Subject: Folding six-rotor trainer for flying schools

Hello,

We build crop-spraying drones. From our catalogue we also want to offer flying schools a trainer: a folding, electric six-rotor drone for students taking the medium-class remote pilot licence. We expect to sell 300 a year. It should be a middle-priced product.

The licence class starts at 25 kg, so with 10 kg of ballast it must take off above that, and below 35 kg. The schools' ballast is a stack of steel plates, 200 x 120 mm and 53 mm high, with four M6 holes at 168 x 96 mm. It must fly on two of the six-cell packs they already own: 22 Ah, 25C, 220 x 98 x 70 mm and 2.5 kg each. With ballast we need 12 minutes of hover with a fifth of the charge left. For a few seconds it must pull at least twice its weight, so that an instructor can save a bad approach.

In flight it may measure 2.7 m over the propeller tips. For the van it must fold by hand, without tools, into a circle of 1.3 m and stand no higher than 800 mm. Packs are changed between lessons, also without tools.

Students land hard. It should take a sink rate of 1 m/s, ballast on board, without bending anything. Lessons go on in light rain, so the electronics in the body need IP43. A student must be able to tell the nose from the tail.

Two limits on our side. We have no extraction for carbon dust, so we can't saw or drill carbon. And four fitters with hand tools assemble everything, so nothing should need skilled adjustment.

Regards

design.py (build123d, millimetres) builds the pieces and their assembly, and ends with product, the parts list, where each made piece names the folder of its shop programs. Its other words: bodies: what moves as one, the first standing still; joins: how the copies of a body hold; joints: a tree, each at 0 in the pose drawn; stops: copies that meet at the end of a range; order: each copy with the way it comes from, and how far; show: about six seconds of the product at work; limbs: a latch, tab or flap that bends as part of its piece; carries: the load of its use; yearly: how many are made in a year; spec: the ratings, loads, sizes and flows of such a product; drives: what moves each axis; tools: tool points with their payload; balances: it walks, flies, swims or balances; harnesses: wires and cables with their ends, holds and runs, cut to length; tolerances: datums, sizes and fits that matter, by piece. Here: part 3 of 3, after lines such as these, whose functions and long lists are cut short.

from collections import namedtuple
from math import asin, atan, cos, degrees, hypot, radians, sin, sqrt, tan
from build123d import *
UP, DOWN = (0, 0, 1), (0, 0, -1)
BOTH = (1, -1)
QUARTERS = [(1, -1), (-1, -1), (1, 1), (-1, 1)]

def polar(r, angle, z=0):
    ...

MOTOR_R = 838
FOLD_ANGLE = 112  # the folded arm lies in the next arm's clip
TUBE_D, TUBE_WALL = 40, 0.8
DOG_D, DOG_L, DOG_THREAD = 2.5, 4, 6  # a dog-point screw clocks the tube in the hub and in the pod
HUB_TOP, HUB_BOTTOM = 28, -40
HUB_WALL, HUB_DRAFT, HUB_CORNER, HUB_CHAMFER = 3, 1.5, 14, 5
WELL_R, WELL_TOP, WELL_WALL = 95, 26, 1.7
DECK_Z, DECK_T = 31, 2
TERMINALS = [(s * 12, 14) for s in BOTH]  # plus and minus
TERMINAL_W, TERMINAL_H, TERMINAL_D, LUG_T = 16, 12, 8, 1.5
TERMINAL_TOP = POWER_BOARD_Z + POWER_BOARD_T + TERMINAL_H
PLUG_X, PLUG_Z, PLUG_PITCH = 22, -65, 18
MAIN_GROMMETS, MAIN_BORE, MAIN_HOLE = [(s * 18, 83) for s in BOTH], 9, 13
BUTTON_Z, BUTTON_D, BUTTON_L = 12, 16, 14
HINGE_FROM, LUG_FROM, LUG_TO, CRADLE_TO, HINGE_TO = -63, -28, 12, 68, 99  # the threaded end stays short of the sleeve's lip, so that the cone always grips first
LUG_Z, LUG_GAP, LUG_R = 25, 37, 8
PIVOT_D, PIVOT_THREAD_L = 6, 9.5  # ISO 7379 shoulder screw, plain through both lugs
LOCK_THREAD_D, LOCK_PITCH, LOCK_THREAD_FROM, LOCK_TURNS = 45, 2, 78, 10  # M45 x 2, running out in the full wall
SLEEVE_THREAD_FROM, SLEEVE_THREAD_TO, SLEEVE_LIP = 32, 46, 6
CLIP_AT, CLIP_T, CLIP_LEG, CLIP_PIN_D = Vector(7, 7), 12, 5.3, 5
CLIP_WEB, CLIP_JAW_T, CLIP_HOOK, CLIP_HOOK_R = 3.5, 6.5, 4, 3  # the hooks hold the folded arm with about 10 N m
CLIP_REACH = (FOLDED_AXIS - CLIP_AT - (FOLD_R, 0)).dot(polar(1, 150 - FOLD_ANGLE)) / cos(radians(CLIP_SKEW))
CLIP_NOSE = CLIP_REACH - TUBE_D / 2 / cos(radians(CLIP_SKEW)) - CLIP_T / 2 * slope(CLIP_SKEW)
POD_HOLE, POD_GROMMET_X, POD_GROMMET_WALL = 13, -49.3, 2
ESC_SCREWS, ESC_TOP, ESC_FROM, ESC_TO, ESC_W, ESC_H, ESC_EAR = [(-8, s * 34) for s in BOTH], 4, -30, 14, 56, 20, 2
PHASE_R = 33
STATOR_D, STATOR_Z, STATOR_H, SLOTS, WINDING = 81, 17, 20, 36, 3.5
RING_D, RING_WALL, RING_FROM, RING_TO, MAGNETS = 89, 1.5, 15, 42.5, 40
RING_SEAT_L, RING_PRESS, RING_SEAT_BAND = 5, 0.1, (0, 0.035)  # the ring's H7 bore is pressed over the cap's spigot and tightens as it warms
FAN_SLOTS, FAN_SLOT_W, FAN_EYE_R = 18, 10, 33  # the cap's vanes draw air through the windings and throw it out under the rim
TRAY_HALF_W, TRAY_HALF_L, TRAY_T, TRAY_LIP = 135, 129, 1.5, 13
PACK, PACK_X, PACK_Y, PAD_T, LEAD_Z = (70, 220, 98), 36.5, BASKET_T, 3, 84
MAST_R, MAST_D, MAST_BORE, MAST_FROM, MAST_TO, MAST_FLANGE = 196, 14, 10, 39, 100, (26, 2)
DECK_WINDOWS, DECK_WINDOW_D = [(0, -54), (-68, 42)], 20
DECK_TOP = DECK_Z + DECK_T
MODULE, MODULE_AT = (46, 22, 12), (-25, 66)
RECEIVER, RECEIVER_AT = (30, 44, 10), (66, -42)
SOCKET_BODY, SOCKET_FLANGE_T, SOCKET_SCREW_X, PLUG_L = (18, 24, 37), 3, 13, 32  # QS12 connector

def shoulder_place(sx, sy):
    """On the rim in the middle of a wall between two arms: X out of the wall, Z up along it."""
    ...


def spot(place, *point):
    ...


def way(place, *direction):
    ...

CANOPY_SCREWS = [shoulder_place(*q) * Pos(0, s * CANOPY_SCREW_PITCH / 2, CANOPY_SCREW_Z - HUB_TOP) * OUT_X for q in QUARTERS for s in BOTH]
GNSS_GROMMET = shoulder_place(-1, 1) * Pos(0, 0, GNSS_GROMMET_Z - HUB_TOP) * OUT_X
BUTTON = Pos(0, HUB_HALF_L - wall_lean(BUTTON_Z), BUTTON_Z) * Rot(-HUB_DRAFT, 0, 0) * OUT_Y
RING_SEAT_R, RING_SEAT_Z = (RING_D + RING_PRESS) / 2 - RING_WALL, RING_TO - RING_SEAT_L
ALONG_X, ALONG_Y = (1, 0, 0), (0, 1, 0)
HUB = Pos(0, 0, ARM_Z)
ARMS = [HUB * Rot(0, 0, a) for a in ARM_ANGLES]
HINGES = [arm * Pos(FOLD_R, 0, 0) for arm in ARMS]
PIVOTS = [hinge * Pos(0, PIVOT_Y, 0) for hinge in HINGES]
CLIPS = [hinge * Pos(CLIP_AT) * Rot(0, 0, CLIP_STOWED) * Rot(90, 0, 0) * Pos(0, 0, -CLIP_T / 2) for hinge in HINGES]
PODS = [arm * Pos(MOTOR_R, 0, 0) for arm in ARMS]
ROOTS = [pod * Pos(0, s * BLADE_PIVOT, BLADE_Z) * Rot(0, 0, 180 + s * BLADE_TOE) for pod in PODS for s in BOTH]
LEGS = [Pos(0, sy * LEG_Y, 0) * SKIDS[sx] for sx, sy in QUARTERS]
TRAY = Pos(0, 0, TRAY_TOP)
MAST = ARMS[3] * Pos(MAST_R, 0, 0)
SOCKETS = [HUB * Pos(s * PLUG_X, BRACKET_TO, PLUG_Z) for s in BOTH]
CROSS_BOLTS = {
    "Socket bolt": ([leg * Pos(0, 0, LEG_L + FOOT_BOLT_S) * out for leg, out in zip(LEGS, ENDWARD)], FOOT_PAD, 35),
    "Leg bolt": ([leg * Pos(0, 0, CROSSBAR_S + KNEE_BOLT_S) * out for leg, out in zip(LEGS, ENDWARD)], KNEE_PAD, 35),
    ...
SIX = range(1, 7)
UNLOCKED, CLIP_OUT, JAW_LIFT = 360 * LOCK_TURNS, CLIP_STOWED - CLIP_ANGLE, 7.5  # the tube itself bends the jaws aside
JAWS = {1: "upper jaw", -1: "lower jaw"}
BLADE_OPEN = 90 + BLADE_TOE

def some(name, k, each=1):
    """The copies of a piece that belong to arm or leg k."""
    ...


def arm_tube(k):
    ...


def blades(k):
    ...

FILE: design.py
def put(names, direction=None, travel=30):
    step = {"put": [names] if isinstance(names, str) else names}
    return step if direction is None else {**step, "from": direction, "travel": travel}


def group(name, steps, direction, travel):
    return [{"group": name, "steps": steps}, put("@" + name, direction, travel)]


def arm_bodies(k):
    one = lambda *names: [f"{name}-{k}" for name in names]
    return {
        f"arm {k}": [arm_tube(k), f"Hinge screw-{3 * k}", f"Locating screw-{k + 6}", *some("Pivot bush", k, 2),
                     *one("Moving hinge", "Motor mount", "Pod cover", "Pod grommet", "Speed controller", "Stator carrier", "Stator"),
                     *some("Clamp screw", k, 4), *some("Cover screw", k, 2), *some("Controller screw", k, 2), *some("Motor screw", k, 4), *some("Bearing outer ring", k, 2)],
        f"sleeve {k}": one("Lock sleeve", "Sleeve friction ring"),
        f"clip {k}": one("Arm clip"),
        f"rotor {k}": [*one("Bell cap", "Bell washer", "Bell screw", "Magnet ring", "Rotor shaft", "Bearing wave washer", "Shaft shim", "Circlip", "Blade yoke", "Yoke plate"),
                       *some("Bearing inner ring", k, 2), *some("Propeller screw", k, 4), *some("Blade washer", k, 4), *some("Blade friction ring", k, 4), *some("Blade bolt", k, 2)],
        f"blade {k}a": [blades(k)[0], f"Blade bush-{2 * k - 1}"],
        f"blade {k}b": [blades(k)[1], f"Blade bush-{2 * k}"],
    }


def arm_joints(k):
    hinge, ahead = HINGES[k - 1], (k - 2) % 6 + 1
    return [
        {"name": f"fold {k}", "type": "hinge", "on": "frame", "moves": f"arm {k}", "at": PIVOTS[k - 1].position, "axis": DOWN, "range": [0, FOLD_ANGLE],
         "after": {f"lock {k}": UNLOCKED, f"lock {ahead}": UNLOCKED, f"fold {ahead}": 80, f"clip {ahead}": CLIP_OUT, **{f"{jaw} {ahead}": JAW_LIFT for jaw in JAWS.values()}},
         "holds_by": [f"Lock sleeve-{k}", f"Fixed hinge-{k}"]},  # when open; folded, the next arm's clip holds it
        {"name": f"lock {k}", "type": "screw", "on": f"arm {k}", "moves": f"sleeve {k}", "at": spot(hinge, LOCK_THREAD_FROM, 0, 0), "axis": way(hinge, 1, 0, 0),
         "pitch": LOCK_PITCH, "range": [0, UNLOCKED], "holds_by": [f"Sleeve friction ring-{k}", arm_tube(k)],
         "comes_out": True},  # it leaves its thread but stays captive on the tube
        {"name": f"clip {k}", "type": "hinge", "on": "frame", "moves": f"clip {k}", "at": spot(hinge, CLIP_AT), "axis": DOWN,
         "range": [0, CLIP_OUT], "holds_by": [f"Clip disc spring-{2 * k}", f"Arm clip-{k}"]},
        {"name": f"rotor {k}", "type": "hinge", "on": f"arm {k}", "moves": f"rotor {k}", "at": spot(PODS[k - 1], 0, 0, STATOR_Z), "axis": UP if k % 2 else DOWN},
        *[{"name": f"blade {k}{side}", "type": "hinge", "on": f"rotor {k}", "moves": f"blade {k}{side}", "at": ROOTS[2 * k - 2 + i].position, "axis": (DOWN, UP)[i],
           "range": [0, 2 * BLADE_OPEN], "holds_by": [f"Blade friction ring-{4 * k - 2 + 2 * i}", f"Blade bush-{2 * k - 1 + i}"]} for i, side in enumerate("ab")],
    ]


def clip_jaw(k, side):
    root, (low, high) = CLIP_NOSE + 3, sorted((side * 12, side * 32))
    return {"name": f"{JAWS[side]} {k}", "of": f"Arm clip-{k}", "box": [(root, low, -1), (CLIP_REACH + 25, high, CLIP_T + 1)],
            "at": spot(CLIPS[k - 1], root, side * (TUBE_D + CLIP_JAW_T) / 2, CLIP_T / 2), "axis": way(CLIPS[k - 1], 0, 0, side), "range": [0, JAW_LIFT]}


def arm_joins(k):
    stub = f"Arm stub-{k}"
    return [[stub, f"Fixed hinge-{k}", "glue"], [f"Root collar-{k}", stub, "glue"], [arm_tube(k), f"Moving hinge-{k}", "glue"],
            *[[bush, f"Moving hinge-{k}", "press"] for bush in some("Pivot bush", k, 2)],
            *[[blade, bush, "overmould"] for bush, blade in zip(some("Blade bush", k, 2), blades(k))],
            [f"Stator-{k}", f"Stator carrier-{k}", "glue"], [f"Rotor shaft-{k}", f"Bell cap-{k}", "press"],
            [f"Magnet ring-{k}", f"Bell cap-{k}", "press"],  # wet with high-strength retaining compound
            *[[ring, f"Stator carrier-{k}", "press"] for ring in some("Bearing outer ring", k, 2)],  # a light press with retaining compound
            # Medium-strength retaining compound keeps the inner rings from creeping; it cures while the wave spring holds the preload
            *[[ring, f"Rotor shaft-{k}", "glue"] for ring in some("Bearing inner ring", k, 2)]]


def both_sides(name, k):
    return [put(copy, side) for copy, side in zip(some(name, k, 2), (UP, DOWN))]


def arm_steps(k):
    out, left = way(ARMS[k - 1], 1, 0, 0), way(ARMS[k - 1], 0, 1, 0)
    pins, outer, inner = some("Hinge screw", k, 3), some("Bearing outer ring", k, 2), some("Bearing inner ring", k, 2)
    mast_base = [put("Mast base-1", -out, 130), *bolt_steps("Mast bolt", 1)] if k == 4 else []
    return [
        *group(f"stub {k}", [put(f"Arm stub-{k}"), put(f"Fixed hinge-{k}", out, 60), put(pins[0], left), put(pins[1], -left), *mast_base,
                             put(f"Arm clip-{k}", left, 40), *both_sides("Clip disc spring", k), *both_sides("Clip screw", k), *both_sides("Clip stop screw", k),
                             put(f"Root collar-{k}", -out, 120)], out, 110),
        put(f"Locating screw-{k}", UP), put(some("Root saddle", k, 2), DOWN, 120), put(some("Saddle screw", k, 4), UP),
        *group(f"outer arm {k}", [put(arm_tube(k)), put(f"Moving hinge-{k}", -out, 100), put(pins[2], -left), *both_sides("Pivot bush", k),
                                  *group(f"lock {k}", [put(f"Lock sleeve-{k}"), put(f"Sleeve friction ring-{k}", out)], out, 360)], out, 100),
        put(f"Pivot bolt-{k}", UP, 70), put(f"Pivot nut-{k}", DOWN),
        *group(f"drive {k}", [
            put(f"Stator carrier-{k}"), put([outer[0], inner[0]], DOWN), put([outer[1], inner[1]], UP), put(f"Stator-{k}", UP, 40),
            *group(f"bell {k}", [put(f"Bell cap-{k}"), put(f"Rotor shaft-{k}", DOWN), put(f"Bell washer-{k}", UP), put(f"Bell screw-{k}", UP),
                                 put(f"Magnet ring-{k}", DOWN, 45), put(f"Bearing wave washer-{k}", DOWN, 45)], UP, 50),
            put(f"Shaft shim-{k}", DOWN), put(f"Circlip-{k}", -out, 60), put(f"Motor mount-{k}", DOWN, 50), put(some("Motor screw", k, 4), DOWN),
            put(f"Speed controller-{k}", DOWN), put(some("Controller screw", k, 2), DOWN, 40)], UP, 60),
        # The controller's leads and plugs go down the empty tubes; both slit grommets are then closed round them
        put(f"Locating screw-{k + 6}", UP), put(f"Well grommet-{k}", -out, 8), put(f"Pod grommet-{k}", out, 8),
        put(f"Pod cover-{k}", DOWN, 40), put(some("Clamp screw", k, 4), UP), put(some("Cover screw", k, 2), DOWN, 45),
    ]


def propeller_steps(k):
    """Built upside down on the bench, where the two bolts stand in the plate and pilot everything that follows."""
    rings, washers = some("Blade friction ring", k, 4), some("Blade washer", k, 4)
    bushed = [group(blade, [put(bush), put(blade, UP)], DOWN, 40) for blade, bush in zip(blades(k), some("Blade bush", k, 2))]  # joined in the mould
    first, second = bushed[::1 if k % 2 else -1]
    return [*group(f"propeller {k}", [put(f"Yoke plate-{k}"), put(some("Blade bolt", k, 2), UP), put(rings[1::2], DOWN), put(washers[1::2], DOWN), *first, *second,
                                      put(rings[::2], DOWN), put(washers[::2], DOWN), put(f"Blade yoke-{k}", DOWN)], UP, 30),
            put(some("Propeller screw", k, 4), UP, 40)]


def bolt_steps(name, k):
    out = way(CROSS_BOLTS[name][0][k - 1], UP)
    return [put(f"{name}-{k}", out, 45), put(f"Locknut-{4 * list(CROSS_BOLTS).index(name) + k}", -out, 15)]

def gear_steps():
    down = [way(leg, DOWN) for leg in LEGS]
    steps = [put(some("Leg socket", 1, 4), DOWN), put(some("Floor screw", 1, 16), DOWN)]
    for bar, (right, left), end in ((1, (1, 2), "Front"), (2, (3, 4), "Rear")):
        steps += [put(f"Upper leg-{right}", down[0], 50),
                  *group(f"brace {bar}", [put(f"Crossbar-{bar}"), put(f"Leg clamp-{right}", (1, 0, 0), 40), put(f"Leg clamp-{left}", (-1, 0, 0), 40),
                                          *bolt_steps("Crossbar bolt", right), *bolt_steps("Crossbar bolt", left)], down[0], 70),
                  put(f"Upper leg-{left}", down[1], 220), put(f"{end} lower leg-1", down[0], 80), put(f"{end} lower leg-2", down[1], 80)]
        steps += [step for k in (right, left) for name in ("Socket bolt", "Leg bolt") for step in bolt_steps(name, k)]
    for k in (1, 2):
        steps += [*group(f"skid {k}", [put(f"Skid-{k}"), put(f"Skid tee-{k}", (0, -1, 0), 230), put(f"Skid tee-{k + 2}", (0, 1, 0), 230),
                                       *bolt_steps("Skid bolt", k), *bolt_steps("Skid bolt", k + 2),
                                       put(f"Skid cap-{k}", (0, -1, 0), 60), put(f"Skid cap-{k + 2}", (0, 1, 0), 60)], down[k - 1], 70),
                  *bolt_steps("Tee bolt", k), *bolt_steps("Tee bolt", k + 2)]
    return steps


# ---- Wiring
# 44.4 V: two 6S packs in series (550 A) > anti-spark plugs (250 A, 500 A for 10 s; the hard isolation) > 4 AWG > M8 terminals (250 A) > shunts on the distribution board.
# That path has no fuse. It carries 72 A hovering and 390 A at full throttle, which warms its leads 9 K in 5 s; the flight controller then holds it to 200 A.
# Each motor, 12 A hovering and 65 A for seconds: its own 50 A fuse, F1 to F6 > XT60 J1 to J6 > 12 AWG in the arm > speed controller > three 14 AWG phases.
# Throttle: flight controller J2 > distribution board J13 > J7 to J12 > the arm's signal pair. The same lead brings the shunts' current signal back. No brakes or encoders.
# 5 V, 3 A: its own 2 A fuse F7 > J14 > power module > flight controller J1, and from there GNSS (J3), receiver (J4, J5) and the arming button with its light and sounder (J6).
# The motors start only after that button is pressed and has sounded. They stop on disarming, on the button or on the instructor's command.

def hub_at(x, y, z):
    return spot(HUB, x, y, z)


def end(copy, by, place, at, out, row, **more):
    return {"on": copy, "by": by, "at": spot(place, *at), "out": way(place, *out), "row": way(place, *row), **more}


def on_fc(ref):
    return {"board": "Flight controller-1", "ref": ref, "keyed": "label"}


def on_power_board(ref, **more):
    return {"board": "Distribution board-1", "ref": ref, **more}


def deck_tape(x, y, along):
    return {"by": "tape", "on": "Deck-1", "at": hub_at(x, y, DECK_TOP + 2), "along": along}


def signal_wires(nets, amps=0.3):
    colours = iter(["white", "yellow", "green", "blue", "orange", "violet", "grey"])
    supply = {"+5V": "red", "GND": "black"}
    return [[net, f"a.{pin}", f"b.{pin}", f"AWG28 silicone {supply.get(net) or next(colours)}", amps if net in supply else 0.01] for pin, net in enumerate(nets, 1)]


FC_PINS = {"J1": ["+5V", "+5V", "VOLTAGE", "GND", "GND"], "J2": ["GND", *[f"PWM{k}" for k in SIX], "GND", "CURRENT"],
           "J3": ["+5V", "GNSS_TX", "GNSS_RX", "SCL", "SDA", "GND"], "J4": ["+5V", "SBUS", "GND"],
           "J5": ["+5V", "TELEM_TX", "TELEM_RX", "GND"], "J6": ["+5V", "SCL", "SDA", "ARM", "SOUNDER", "GND"]}
ARM_LEAD_SLACK, HOVER_AMPS = 50, 72


def arm_harnesses(k):
    arm, pod, out = ARMS[k - 1], PODS[k - 1], way(ARMS[k - 1], 1, 0, 0)
    root, tip = WELL_R + HUB_WALL / 2, MOTOR_R + POD_GROMMET_X + POD_GROMMET_WALL / 2
    return [
        {"name": f"Arm {k}", "after": f"@drive {k}",
         "ends": {"power": on_power_board(f"J{k}", out=out, keyed="faces its arm"),
                  "signal": on_power_board(f"J{k + 6}", keyed="faces its arm"),
                  "esc": end(f"Speed controller-{k}", "lead", pod, (ESC_FROM, 0, 0), (-1, 0, 0), (0, 1, 0),
                             pins={pin: spot(pod, ESC_FROM, y, z) for pin, y, z in (("1", -2.6, 1.5), ("2", 2.6, 1.5), ("3", -0.8, -1.8), ("4", 0.8, -1.8))})},
         "holds": {"root": {"by": f"Well grommet-{k}", "after": f"Well grommet-{k}", "at": spot(arm, root, 0, 0), "along": out},
                   "tip": {"by": f"Pod grommet-{k}", "after": f"Pod grommet-{k}", "at": spot(arm, tip, 0, 0), "along": out}},
         "runs": [["power", 25, "root"], ["signal", 45, "root"], {"via": ["root", tip - root + ARM_LEAD_SLACK, "tip"], "cover": "braid"}, ["tip", 18.5, "esc"]],
         "wires": [["GND", "power.1", "esc.1", "AWG12 silicone black", 14], [f"VARM{k}", "power.2", "esc.2", "AWG12 silicone red", 14],
                   [f"PWM{k}", "signal.1", "esc.3", "AWG26 silicone white", 0.01], ["GND", "signal.2", "esc.4", "AWG26 silicone black", 0.01]]},
        {"name": f"Phases {k}", "after": f"Speed controller-{k}",
         "ends": {"a": end(f"Speed controller-{k}", "solder", pod, (ESC_TO, 0, -5), (1, 0, 0), (0, 1, 0), pitch=4),
                  "b": end(f"Stator-{k}", "lead", pod, (PHASE_R, 0, STATOR_Z - WINDING), DOWN, (0, 1, 0), pitch=4)},
         "runs": [["a", 30, "b"]],
         "wires": [[f"{phase}{k}", f"a.{pin}", f"b.{pin}", f"AWG14 silicone {colour}", 22] for pin, phase, colour in ((1, "U", "blue"), (2, "V", "yellow"), (3, "W", "orange"))]},
    ]


QS12 = {"amps": 250, "mm2": 25}  # the solder cups of the packs' plugs and sockets


def battery_harness(k):
    s, plus, minus = BOTH[k - 1], *(("VPACK", "MID"), ("MID", "GND"))[k - 1]
    return {"name": f"Battery lead {k}", "after": f"Battery plug-{k}",
            "ends": {"a": end(f"Battery-{k}", "lead", TRAY, (s * PACK_X, PACK_Y + PACK[1] / 2, LEAD_Z), ALONG_Y, ALONG_X, pitch=10),
                     "b": end(f"Battery plug-{k}", "solder", SOCKETS[k - 1], (0, SOCKET_FLANGE_T + PLUG_L, 0), ALONG_Y, (0, 0, -s), pitch=PLUG_PITCH, **QS12)},
            "runs": [["a", 230, hub_at(s * 32, 195, -135), hub_at(s * 26, 228, -100), "b"]],
            "wires": [[minus, "a.1", "b.1", "AWG4 silicone black", HOVER_AMPS], [plus, "a.2", "b.2", "AWG4 silicone red", HOVER_AMPS]]}


def main_harness():
    ends, holds, runs = {}, {}, [["link1", 84, hub_at(0, 96, PLUG_Z + PLUG_PITCH / 2), "link2"]]
    for k, socket, (x, y), grommet in zip((1, 2), SOCKETS, TERMINALS, MAIN_GROMMETS):
        for name, s in (("pole", -1), ("link", 1)):
            ends[f"{name}{k}"] = end(f"Battery socket-{k}", "solder", socket, (0, -SOCKET_BODY[1], s * PLUG_PITCH / 2), (0, -1, 0), ALONG_X, **QS12)
        ends[f"lug{k}"] = end(f"Power terminal-{k}", "ring M8", HUB, (x, y, TERMINAL_TOP), ALONG_Y, UP, fitted_in_place=True)
        holds[f"grommet{k}"] = {"by": f"Main grommet-{k}", "at": hub_at(*grommet, HUB_BOTTOM + HUB_WALL / 2), "along": UP}
        runs.append([f"pole{k}", 63, f"grommet{k}", 89, f"lug{k}"])
    return {"name": "Main leads", "after": "Board screw-1", "ends": ends, "holds": holds, "runs": runs,
            "wires": [["VPACK", "pole1.1", "lug1.1", "AWG4 silicone red", HOVER_AMPS], ["GND", "pole2.1", "lug2.1", "AWG4 silicone black", HOVER_AMPS],
                      ["MID", "link1.1", "link2.1", "AWG4 silicone blue", HOVER_AMPS]]}


def avionics_harnesses():
    module, receiver = HUB * Pos(*MODULE_AT, DECK_TOP + 7), HUB * Pos(*RECEIVER_AT, DECK_TOP + 6)
    grommet, rear = HUB * GNSS_GROMMET, RECEIVER[1] / 2

    def lead(name, ref, far, run, holds=None, amps=0.3, after="Receiver-1", **more):
        return {"name": name, "after": after, "ends": {"a": on_fc(ref), "b": far}, "holds": holds or {}, "runs": [{"via": ["a", *run, "b"], **more}], "wires": signal_wires(FC_PINS[ref], amps)}

    def aerial(k, root, out, tape, tip, along):
        return {"name": f"Aerial {k}", "after": "Receiver-1", "holds": {"tape": deck_tape(*tape, along)}, "runs": [["a", 44, "tape", 36, "b"]],
                "ends": {"a": end("Receiver-1", "lead", receiver, root, out, UP), "b": {"by": "open", "at": hub_at(*tip, DECK_TOP + 2), "out": -Vector(along)}},
                "cables": [{"kind": "coax", "d": 1.13, "from": "a", "to": "b"}]}

    return [
        {"name": "Module supply", "after": "Receiver-1",
         "ends": {"a": on_power_board("J14", after="Terminal screw-1"), "b": end("Power module-1", "lead", module, (-MODULE[0] / 2, 0, 0), (-1, 0, 0), ALONG_Y, pitch=3)},
         "runs": [["a", 120, hub_at(-45, 10, 24), hub_at(*DECK_WINDOWS[1], DECK_Z), hub_at(-66, 62, DECK_TOP + 8), "b"]],
         "wires": [["GND", "a.1", "b.1", "AWG20 silicone black", 0.5], ["VAUX", "a.2", "b.2", "AWG20 silicone red", 0.5]]},
        lead("Controller supply", "J1", end("Power module-1", "JST GH 5", module, (MODULE[0] / 2, 0, 0), ALONG_X, ALONG_Y), (46, hub_at(9, 56, DECK_TOP + 9)), amps=0.8),
        lead("Throttle", "J2", on_power_board("J13", after="Terminal screw-1"), (85, hub_at(*DECK_WINDOWS[0], DECK_Z)), amps=0.01),
        lead("Control", "J4", end("Receiver-1", "JST GH 3", receiver, (-9, rear, 0), ALONG_Y, ALONG_X), [34]),
        lead("Telemetry", "J5", end("Receiver-1", "JST GH 4", receiver, (1, rear, 0), ALONG_Y, ALONG_X), [54]),
        lead("Arming button", "J6", end("Arming button-1", "lead", HUB * BUTTON, (0, 0, -BUTTON_L), DOWN, ALONG_X, pitch=1.2), (55, "tape", 75), {"tape": deck_tape(20, 82, ALONG_Y)}),
        lead("GNSS", "J3", end("GNSS puck-1", "lead", MAST, (0, 0, MAST_TO), DOWN, ALONG_X, pitch=1),
             (42, "tape", 125, "grommet", 90, spot(grommet, 0, 0, 12), spot(MAST, -12, -55, 22), "foot", 74, spot(MAST, 0, 0, 48)),
             {"tape": deck_tape(-72, 6, ALONG_X), "foot": {"by": "glue", "on": "Mast base-1", "at": spot(MAST, 1.6, -8, 33), "along": way(MAST, 0, 1, 0.6)},
              "grommet": {"by": "GNSS grommet-1", "at": spot(grommet, 0, 0, -HUB_WALL / 2), "along": way(grommet, UP)}},
             after="GNSS puck-1", cover="sleeve"),
        aerial(1, (-8, -rear, 0), (0, -1, 0), (25, -76), (-10, -76), (-1, 0, 0)),
        aerial(2, (11, rear, 0), ALONG_Y, (79, 22), (79, 57), ALONG_Y),
    ]


# ---- The product

def made(folder, material, finish, **more):
    return {"folder": folder, "material": material, "finish": finish, **more}


def bought(name, finish=None, **more):
    return {"bought": name, **({"finish": finish} if finish else {}), **more}


def thread(male, d, pitch, start, stop):
    return {"male": male, "d": d, "pitch": pitch, "from": start, "to": stop}


def all_six(name, value):
    return {name.format(k): value for k in SIX}


def all_jaws(value):
    return {f"{jaw} {k}": value for jaw in JAWS.values() for k in SIX}


ALLOY, HARD_ALLOY, SHEET, NYLON = "aluminium 6061-T6", "aluminium 7075-T6", "aluminium 5052-H32", "PA6-GF30"
BLACK, RED, BLACK_PLASTIC, DARK_STEEL = "#141416 paint", "#c0141e paint", "#161618 plastic", "blackened steel"
MOTOR = "frameless brushless outrunner motor 8120, 100 rpm/V, 36 slots 40 magnets, 48 V 3100 W peak"
# Every screw in a tapped hole is set with medium thread lock
SCREWS = {
    "Canopy screw": "ISO7380 M3x6", "Hinge screw": "ISO7380 M3x5", "Clip stop screw": "ISO4762 M3x5", "Pivot nut": "ISO7040 M5",
    "Bell screw": "ISO7380 M5x8", "Clamp screw": "ISO4762 M3x16", "Cover screw": "ISO4762 M3x10", "Controller screw": "ISO4762 M3x8", "Motor screw": "ISO4762 M4x8",
    "Propeller screw": "ISO7380 M3x25", "Floor screw": "ISO4762 M3x10", "Locknut": "ISO10511 M3", "Tray bolt": "ISO7380 M4x35", "Tray nut": "ISO10511 M4",
    "Socket screw": "TAPPING 2.9x9.5", "Board screw": "TAPPING 2.9x9.5", "Terminal screw": "ISO7380 M8x10", "Deck screw": "ISO7380 M3x8", "Case screw": "TAPPING 2.2x16",
    **{name: f"ISO4762 M3x{length}" for name, (_, _, length) in CROSS_BOLTS.items()},
}

product = {
    "name": "Folding hexacopter trainer",
    "yearly": 300,
    "pieces": {
        "Hub": made("hub", NYLON, BLACK_PLASTIC),
        "Canopy": made("canopy", "ABS", "#1a46b0 paint"),
        "Canopy gasket": made("canopy_gasket", "foam", "black foam"),
        "Canopy strip": made("canopy_strip", ALLOY, "aluminium"),
        "Root collar": made("root_collar", NYLON, BLACK_PLASTIC),
        "Root saddle": made("root_saddle", ALLOY, "black anodised"),
        "Arm stub": made("arm_stub", HARD_ALLOY, BLACK),
        "Black arm tube": made("outer_tube", HARD_ALLOY, BLACK),
        "Red arm tube": made("outer_tube", HARD_ALLOY, RED),
        "Fixed hinge": made("fixed_hinge", ALLOY, "black anodised"),
        "Moving hinge": made("moving_hinge", ALLOY, "black anodised", threads=[thread(True, LOCK_THREAD_D, LOCK_PITCH, (LOCK_THREAD_FROM, 0, 0), (HINGE_TO, 0, 0))]),
        "Lock sleeve": made("lock_sleeve", NYLON, BLACK_PLASTIC, threads=[thread(False, LOCK_THREAD_D, LOCK_PITCH, (SLEEVE_THREAD_FROM, 0, 0), (SLEEVE_THREAD_TO, 0, 0))]),
        "Arm clip": made("arm_clip", "acetal (POM)", BLACK_PLASTIC),
        "Motor mount": made("motor_mount", "aluminium A380", BLACK),
        "Pod cover": made("pod_cover", "aluminium A380", BLACK),
        "Stator carrier": made("stator_carrier", ALLOY, "aluminium"),
        "Bell cap": made("bell_cap", ALLOY, "black anodised"),
        "Rotor shaft": made("rotor_shaft", "stainless steel 420", "stainless steel"),
        "Blade yoke": made("blade_yoke", HARD_ALLOY, "black anodised"),
        "Yoke plate": made("yoke_plate", HARD_ALLOY, "black anodised"),
        "Blade CCW": made("blade_ccw", NYLON, "#55565c plastic"),
        "Blade CW": made("blade_cw", NYLON, "#55565c plastic"),
        "Leg socket": made("leg_socket", NYLON, BLACK_PLASTIC),
        "Leg clamp": made("leg_clamp", NYLON, BLACK_PLASTIC),
        "Skid tee": made("skid_tee", NYLON, BLACK_PLASTIC),
        "Upper leg": made("upper_leg", ALLOY, "black anodised"),
        "Front lower leg": made("lower_leg", HARD_ALLOY, RED),
        "Rear lower leg": made("lower_leg", HARD_ALLOY, BLACK),
        "Crossbar": made("crossbar", ALLOY, "black anodised"),
        "Skid": made("skid", HARD_ALLOY, "black anodised"),
        "Skid cap": made("skid_cap", "rubber EPDM", "#d0202c rubber"),
        "Tray": made("tray", SHEET, "black anodised"),
        "Basket": made("basket", SHEET, "black anodised"),
        "Basket door": made("basket_door", SHEET, "black anodised"),
        "Battery pad": made("battery_pad", "foam", "dark grey foam"),
        "Battery spacer": made("battery_spacer", "foam", "dark grey foam"),
        "Battery guide": made("battery_guide", "foam", "black foam"),
        "End pad": made("end_pad", "foam", "black foam"),
        "Deck": made("deck", "phenolic laminate", BLACK_PLASTIC),
        "Distribution board": made("distribution_board", "FR4", "green plastic"),
        "Flight controller": made("flight_controller", "FR4", "green plastic"),
        "Controller pad": made("controller_pad", "foam", "dark grey foam"),
        "Controller case": made("controller_case", "PA12", "dark grey plastic"),
        "Controller lid": made("controller_lid", "PA12", "dark grey plastic"),
        "Plug bracket": made("plug_bracket", "PA12", BLACK_PLASTIC),
        "Mast base": made("mast_base", "PA12", BLACK_PLASTIC),
        "Mast": made("mast", ALLOY, "black anodised"),
        "Stator": bought(MOTOR, "copper", grams=330),
        "Magnet ring": bought(MOTOR, DARK_STEEL, grams=140),
        "Speed controller": bought("potted FOC speed controller, 6S to 14S, 80 A, with leads", "black anodised", grams=85),
        "Bearing outer ring": bought("BEARING 6901"),
        "Bearing inner ring": bought("BEARING 6901"),
        "Shaft shim": bought("shim washer DIN 988 12x18x0.5", "steel", material="spring steel", grams=0.6),
        "Circlip": bought("DIN6799 10"),
        "Blade washer": bought("PTFE thrust washer 13x20x1.5", BLACK_PLASTIC, material="PTFE", grams=0.6),
        "Blade bolt": bought("low-head shoulder screw 8 x 14, M6, with thread lock", "stainless steel", material="stainless steel 304", grams=10,
                             threads=[thread(True, 6, 1, (0, 0, -14), (0, 0, -20))]),
        "Clip screw": bought("low-head shoulder screw 5 x 6, M4, with thread lock", DARK_STEEL, material="stainless steel 304", grams=2,
                             threads=[thread(True, 4, 0.7, (0, 0, -6), (0, 0, -11))]),
        "Clip disc spring": bought("disc spring 12 x 5.2 x 0.5, free height 0.9, 260 N at 0.7", DARK_STEEL, material="stainless spring steel 301", grams=0.4),
        "Pivot bolt": bought("shoulder screw ISO 7379 6 x 50, M5", DARK_STEEL, material="alloy steel 42CrMo4", grams=14,
                             threads=[thread(True, 5, 0.8, (0, 0, -2 * LUG_Z), (0, 0, -2 * LUG_Z - PIVOT_THREAD_L))]),
        "Locating screw": bought("button head screw M4 x 10 with a 2.5 x 4 dog point", DARK_STEEL, material="bolt steel 23MnB4", grams=1.1,
                                 threads=[thread(True, 4, 0.7, (0, 0, 0), (0, 0, -DOG_THREAD))]),
        "Saddle screw": bought("socket cap screw M4 x 25 with captive 12 mm washer, ISO 10644", DARK_STEEL, material="bolt steel 23MnB4", grams=3.8,
                               threads=[thread(True, 4, 0.7, (0, 0, -2), (0, 0, -24))]),
        "Sleeve friction ring": bought("ORING 39.5x2"),
        "Bearing wave washer": bought("wave spring washer 12.3 x 15.6, free height 1.8, 30 N at 1", "steel", material="stainless spring steel 301", grams=0.2),
        "Blade bush": bought("knurled mould-in bronze bush 8 x 12 x 8", "bronze", material="phosphor bronze", grams=4.4),
        "Blade friction ring": bought("ORING 8x2"),
        "Bell washer": bought("large washer ISO 7093 M5", "steel", material="stainless steel 304", grams=1.5),
        "Pivot bush": bought("flanged polymer plain bush 6 x 8 x 8, 80 MPa", BLACK_PLASTIC, material=NYLON, grams=0.4),
        "Floor insert": bought("INSERT M3x5"),
        "Deck insert": bought("INSERT M3x5"),
        "Socket insert": bought("INSERT M4x6"),
        "Clinch nut": bought("CLINCH M4"),
        "Ballast nut": bought("CLINCH M6"),
        "Thumb screw": bought("knurled thumb screw DIN 464 M4x6, with nylon locking patch", DARK_STEEL, material="stainless steel 304", grams=8,
                              threads=[thread(True, 4, 0.7, (0, 0, 0), (0, 0, -6))]),
        "Tube saddle": bought("saddle washer M4 for 20 mm tube", BLACK_PLASTIC, material="PA6", grams=0.4),
        "Main grommet": bought("push-in rubber grommet 9 x 13 x 3", "black rubber", material="rubber", grams=0.7),
        "Well grommet": bought("slit push-in rubber grommet 9 x 25 x 3", "black rubber", material="rubber", grams=3.7),
        "Pod grommet": bought("slit rubber grommet 9 x 13 x 2", "black rubber", material="rubber", grams=0.6),
        "GNSS grommet": bought("slit push-in rubber grommet 3.5 x 12 x 3", "black rubber", material="rubber", grams=1),
        "Battery": bought("LiPo battery pack 6S 22.2 V 22 Ah 25C, with protection board, thermistor and balance socket", "#a9abb0 plastic", grams=2490),
        "Battery socket": bought("QS12 anti-spark panel socket, 250 A, 500 A for 10 s, 500 V", BLACK_PLASTIC, grams=42),
        "Battery plug": bought("QS12 anti-spark plug, 250 A, 500 A for 10 s, 500 V", BLACK_PLASTIC, grams=45),
        "Power terminal": bought("M8 solder-in power terminal, 250 A", "brass", material="brass C360", grams=23,
                                 threads=[thread(False, TERMINAL_D, 1.25, (0, 0, TERMINAL_H), (0, 0, 2))]),
        "Power module": bought("power module, 18 to 60 V in, 5 V 3 A out, with fuse and voltage sensing", "black anodised", grams=24),
        "Receiver": bought("2.4 GHz control and telemetry receiver, 5 V, with two aerials", BLACK_PLASTIC, grams=16),
        "GNSS puck": bought("RTK GNSS receiver with compass, 5 V", BLACK_PLASTIC, grams=55),
        "Arming button": bought("sealed push button with RGB status light and sounder, 16 mm panel mount, I2C, 5 V 1 W", "white plastic", grams=8,
                                threads=[thread(True, BUTTON_D, 1, (0, 0, 0), (0, 0, -BUTTON_L))]),
        "Button nut": bought("panel nut M16 x 1", BLACK_PLASTIC, material="PA6", grams=0.4, threads=[thread(False, BUTTON_D, 1, (0, 0, 0), (0, 0, 3))]),
        **{name: bought(size, DARK_STEEL) for name, size in SCREWS.items()},
    },
    "bodies": {"frame": ["Hub-1"], **{name: members for k in SIX for name, members in arm_bodies(k).items()}},
    "joins": [
        *[join for k in SIX for join in arm_joins(k)],
        *[[insert, "Hub-1", "press"] for insert in some("Floor insert", 1, 18) + some("Deck insert", 1, 4) + some("Socket insert", 1, 6)],  # knurled and set with heat
        *[[fitting, "Hub-1", "press"] for fitting in (*some("Main grommet", 1, 2), *some("Well grommet", 1, 6), "GNSS grommet-1")],  # held by their lips
        *[[strip, "Canopy-1", "glue"] for strip in some("Canopy strip", 1, 4)],
        *[[f"Skid cap-{k}", f"Skid-{2 - k % 2}", "press"] for k in (1, 2, 3, 4)],
        ["Mast base-1", "Arm stub-4", "clamp"], ["Mast-1", "Mast base-1", "glue"],
        *[[f"Clinch nut-{k}", "Basket-1", "press"] for k in (1, 2)],
        *[[f"Power terminal-{k}", "Distribution board-1", "solder"] for k in (1, 2)],
        *[[f"Battery plug-{k}", f"Battery socket-{k}", "press"] for k in (1, 2)],  # sprung contacts, pulled by hand
        *[[nut, "Tray-1", "press"] for nut in some("Ballast nut", 1, 4)],
        # Self-adhesive sheet and double-sided pads
        *[[stuck, "Deck-1", "glue"] for stuck in ("Controller pad-1", "Power module-1", "Receiver-1")],
        ["Controller case-1", "Controller pad-1", "glue"], ["Battery pad-1", "Tray-1", "glue"], ["Battery spacer-1", "Battery-1", "glue"],
        *[[foam, "Basket-1", "glue"] for foam in some("Battery guide", 1, 2) + some("End pad", 1, 2)], *[[pad, "Basket door-1", "glue"] for pad in some("End pad", 2, 2)],
        ["Canopy gasket-1", "Hub-1", "glue"], ["GNSS puck-1", "Mast-1", "glue"],
    ],
    "tolerances": {"Bell cap": {"features": [{"at": polar(RING_SEAT_R, 180 / FAN_SLOTS, RING_TO - RING_SEAT_L / 2), "size": RING_SEAT_BAND}]}},
    "joints": [joint for k in SIX for joint in arm_joints(k)],
    "limbs": [clip_jaw(k, s) for k in SIX for s in BOTH],
    "stops": [stop for k in SIX for stop in (
        {"joint": f"fold {k}", "at": 0, "between": [arm_tube(k), f"Fixed hinge-{k}"]},
        {"joint": f"clip {k}", "at": CLIP_OUT, "between": [f"Arm clip-{k}", f"Clip stop screw-{2 * k}"]},
        {"joint": f"fold {k}", "at": FOLD_ANGLE, "between": [arm_tube(k), f"Arm clip-{(k - 2) % 6 + 1}"]})],
    "drives": [{"joint": f"rotor {k}", "by": [f"Stator-{k}", f"Magnet ring-{k}"], "rated": 2.5, "peak": 6, "speed": 24000} for k in SIX],
    "tools": [{"on": "Tray-1", "at": spot(TRAY, 0, 0, -TRAY_T), "payload_kg": 10}],  # the ballast's seat, between its four nuts
    "carries": [{"on": ["Tray-1"], "newtons": 100}],
    "balances": True,
    "harnesses": [main_harness(), *[h for k in SIX for h in arm_harnesses(k)], *avionics_harnesses(), battery_harness(1), battery_harness(2)],
    "order": [
        put("Hub-1"),
        put(some("Floor insert", 1, 18), DOWN),
        put(some("Deck insert", 1, 4) + some("Socket insert", 1, 6), UP),
        put(some("Main grommet", 1, 2), DOWN), put("GNSS grommet-1", way(GNSS_GROMMET, UP)), put("Arming button-1", way(BUTTON, UP)),
        {"put": ["Button nut-1"], "path": [way(BUTTON, 0, 0, -BUTTON_L), (0, 0, 40)]},
        put("Plug bracket-1", DOWN), put(["Floor screw-17", "Floor screw-18"], DOWN, 50),
        put(some("Battery socket", 1, 2), ALONG_Y, 50), put(some("Socket screw", 1, 4), ALONG_Y),
        *group("distribution", [put("Distribution board-1"), put(some("Power terminal", 1, 2), UP)], UP, 60),
        put(some("Board screw", 1, 4), UP, 50), put(some("Terminal screw", 1, 2), UP, 40),
        *gear_steps(),
        *[step for k in SIX for step in arm_steps(k)],
        put(some("Tube saddle", 1, 4), UP),
        {"group": "tray", "steps": [put("Tray-1"), put(some("Ballast nut", 1, 4), UP), put("Battery pad-1", UP)]},
        {"put": ["@tray"], "path": [(0, 0, 14), (0, -300, 0)]},
        {"group": "basket", "steps": [put("Basket-1"), put("Clinch nut-1", (-1, 0, 0)), put("Clinch nut-2", (1, 0, 0)),
                                      put(some("End pad", 1, 2), ALONG_Y), put(some("Battery guide", 1, 2), DOWN, 135)]},
        {"put": ["@basket"], "path": [(0, 0, 6), (0, -300, 0)]},
        put(some("Tray bolt", 1, 4), UP, 35), put(some("Tube saddle", 2, 4), DOWN), put(some("Tray nut", 1, 4), DOWN),
        put("Deck-1", UP), put(some("Deck screw", 1, 4), UP), put("Controller pad-1", UP),
        *group("controller", [put("Controller case-1"), put("Flight controller-1", UP), put("Controller lid-1", UP), put(some("Case screw", 1, 4), UP)], UP, 30),
        put("Power module-1", UP), put("Receiver-1", UP), put("Mast-1", UP), put("GNSS puck-1", UP),
        put("Canopy gasket-1", UP, 40),
        {"group": "canopy", "steps": [put("Canopy-1"), *[put(f"Canopy strip-{k}", way(shoulder_place(*q), -1, 0, -1)) for k, q in enumerate(QUARTERS, 1)]]},
        {"put": ["@canopy"], "path": [(0, 0, 42), (40, 0, 0), (0, 0, 70)]},
        *[put(f"Canopy screw-{k}", way(place, UP), 15) for k, place in enumerate(CANOPY_SCREWS, 1)],
        *[step for k in SIX for step in propeller_steps(k)],
        *group("packs", [put("Battery-1"), put("Battery spacer-1", (-1, 0, 0)), put("Battery-2", (-1, 0, 0))], ALONG_Y, 280),
        *group("door", [put("Basket door-1"), put(some("End pad", 2, 2), (0, -1, 0))], ALONG_Y, 60),
        put("Thumb screw-1", (1, 0, 0)), put("Thumb screw-2", (-1, 0, 0)), put(some("Battery plug", 1, 2), ALONG_Y, 40),
    ],
    "show": [
        {"move": {**all_six("lock {}", UNLOCKED), **all_six("clip {}", CLIP_OUT)}, "seconds": 0.6},
        {"move": {**all_six("fold {}", FOLD_ANGLE), **all_jaws(JAW_LIFT)}, "seconds": 1.3},
        {"move": all_jaws(0), "seconds": 0.15},
        {"move": all_jaws(JAW_LIFT), "seconds": 0.15},
        {"move": {**all_six("fold {}", 0), **all_jaws(0)}, "seconds": 1.3},
        {"move": {**all_six("lock {}", 0), **all_six("clip {}", 0)}, "seconds": 0.6},
        {"move": {**all_six("blade {}a", BLADE_OPEN), **all_six("blade {}b", BLADE_OPEN)}, "seconds": 0.8},
        {"move": all_six("rotor {}", 1440), "seconds": 2.6, "steady": True},
    ],
    "spec": {
        "grams": 18000,
        "volts": 44.4, "watts": 3200, "run_hours": 0.3,  # hovering at 30 kg until the packs are empty
        "ip": 43,  # of the hub; the pods are vented, with potted controllers and varnished windings
        "loads": [{"on": "Motor mount-1", "newtons": 150, "way": UP, "at": PODS[0].position}],  # one rotor's full thrust
    },
}
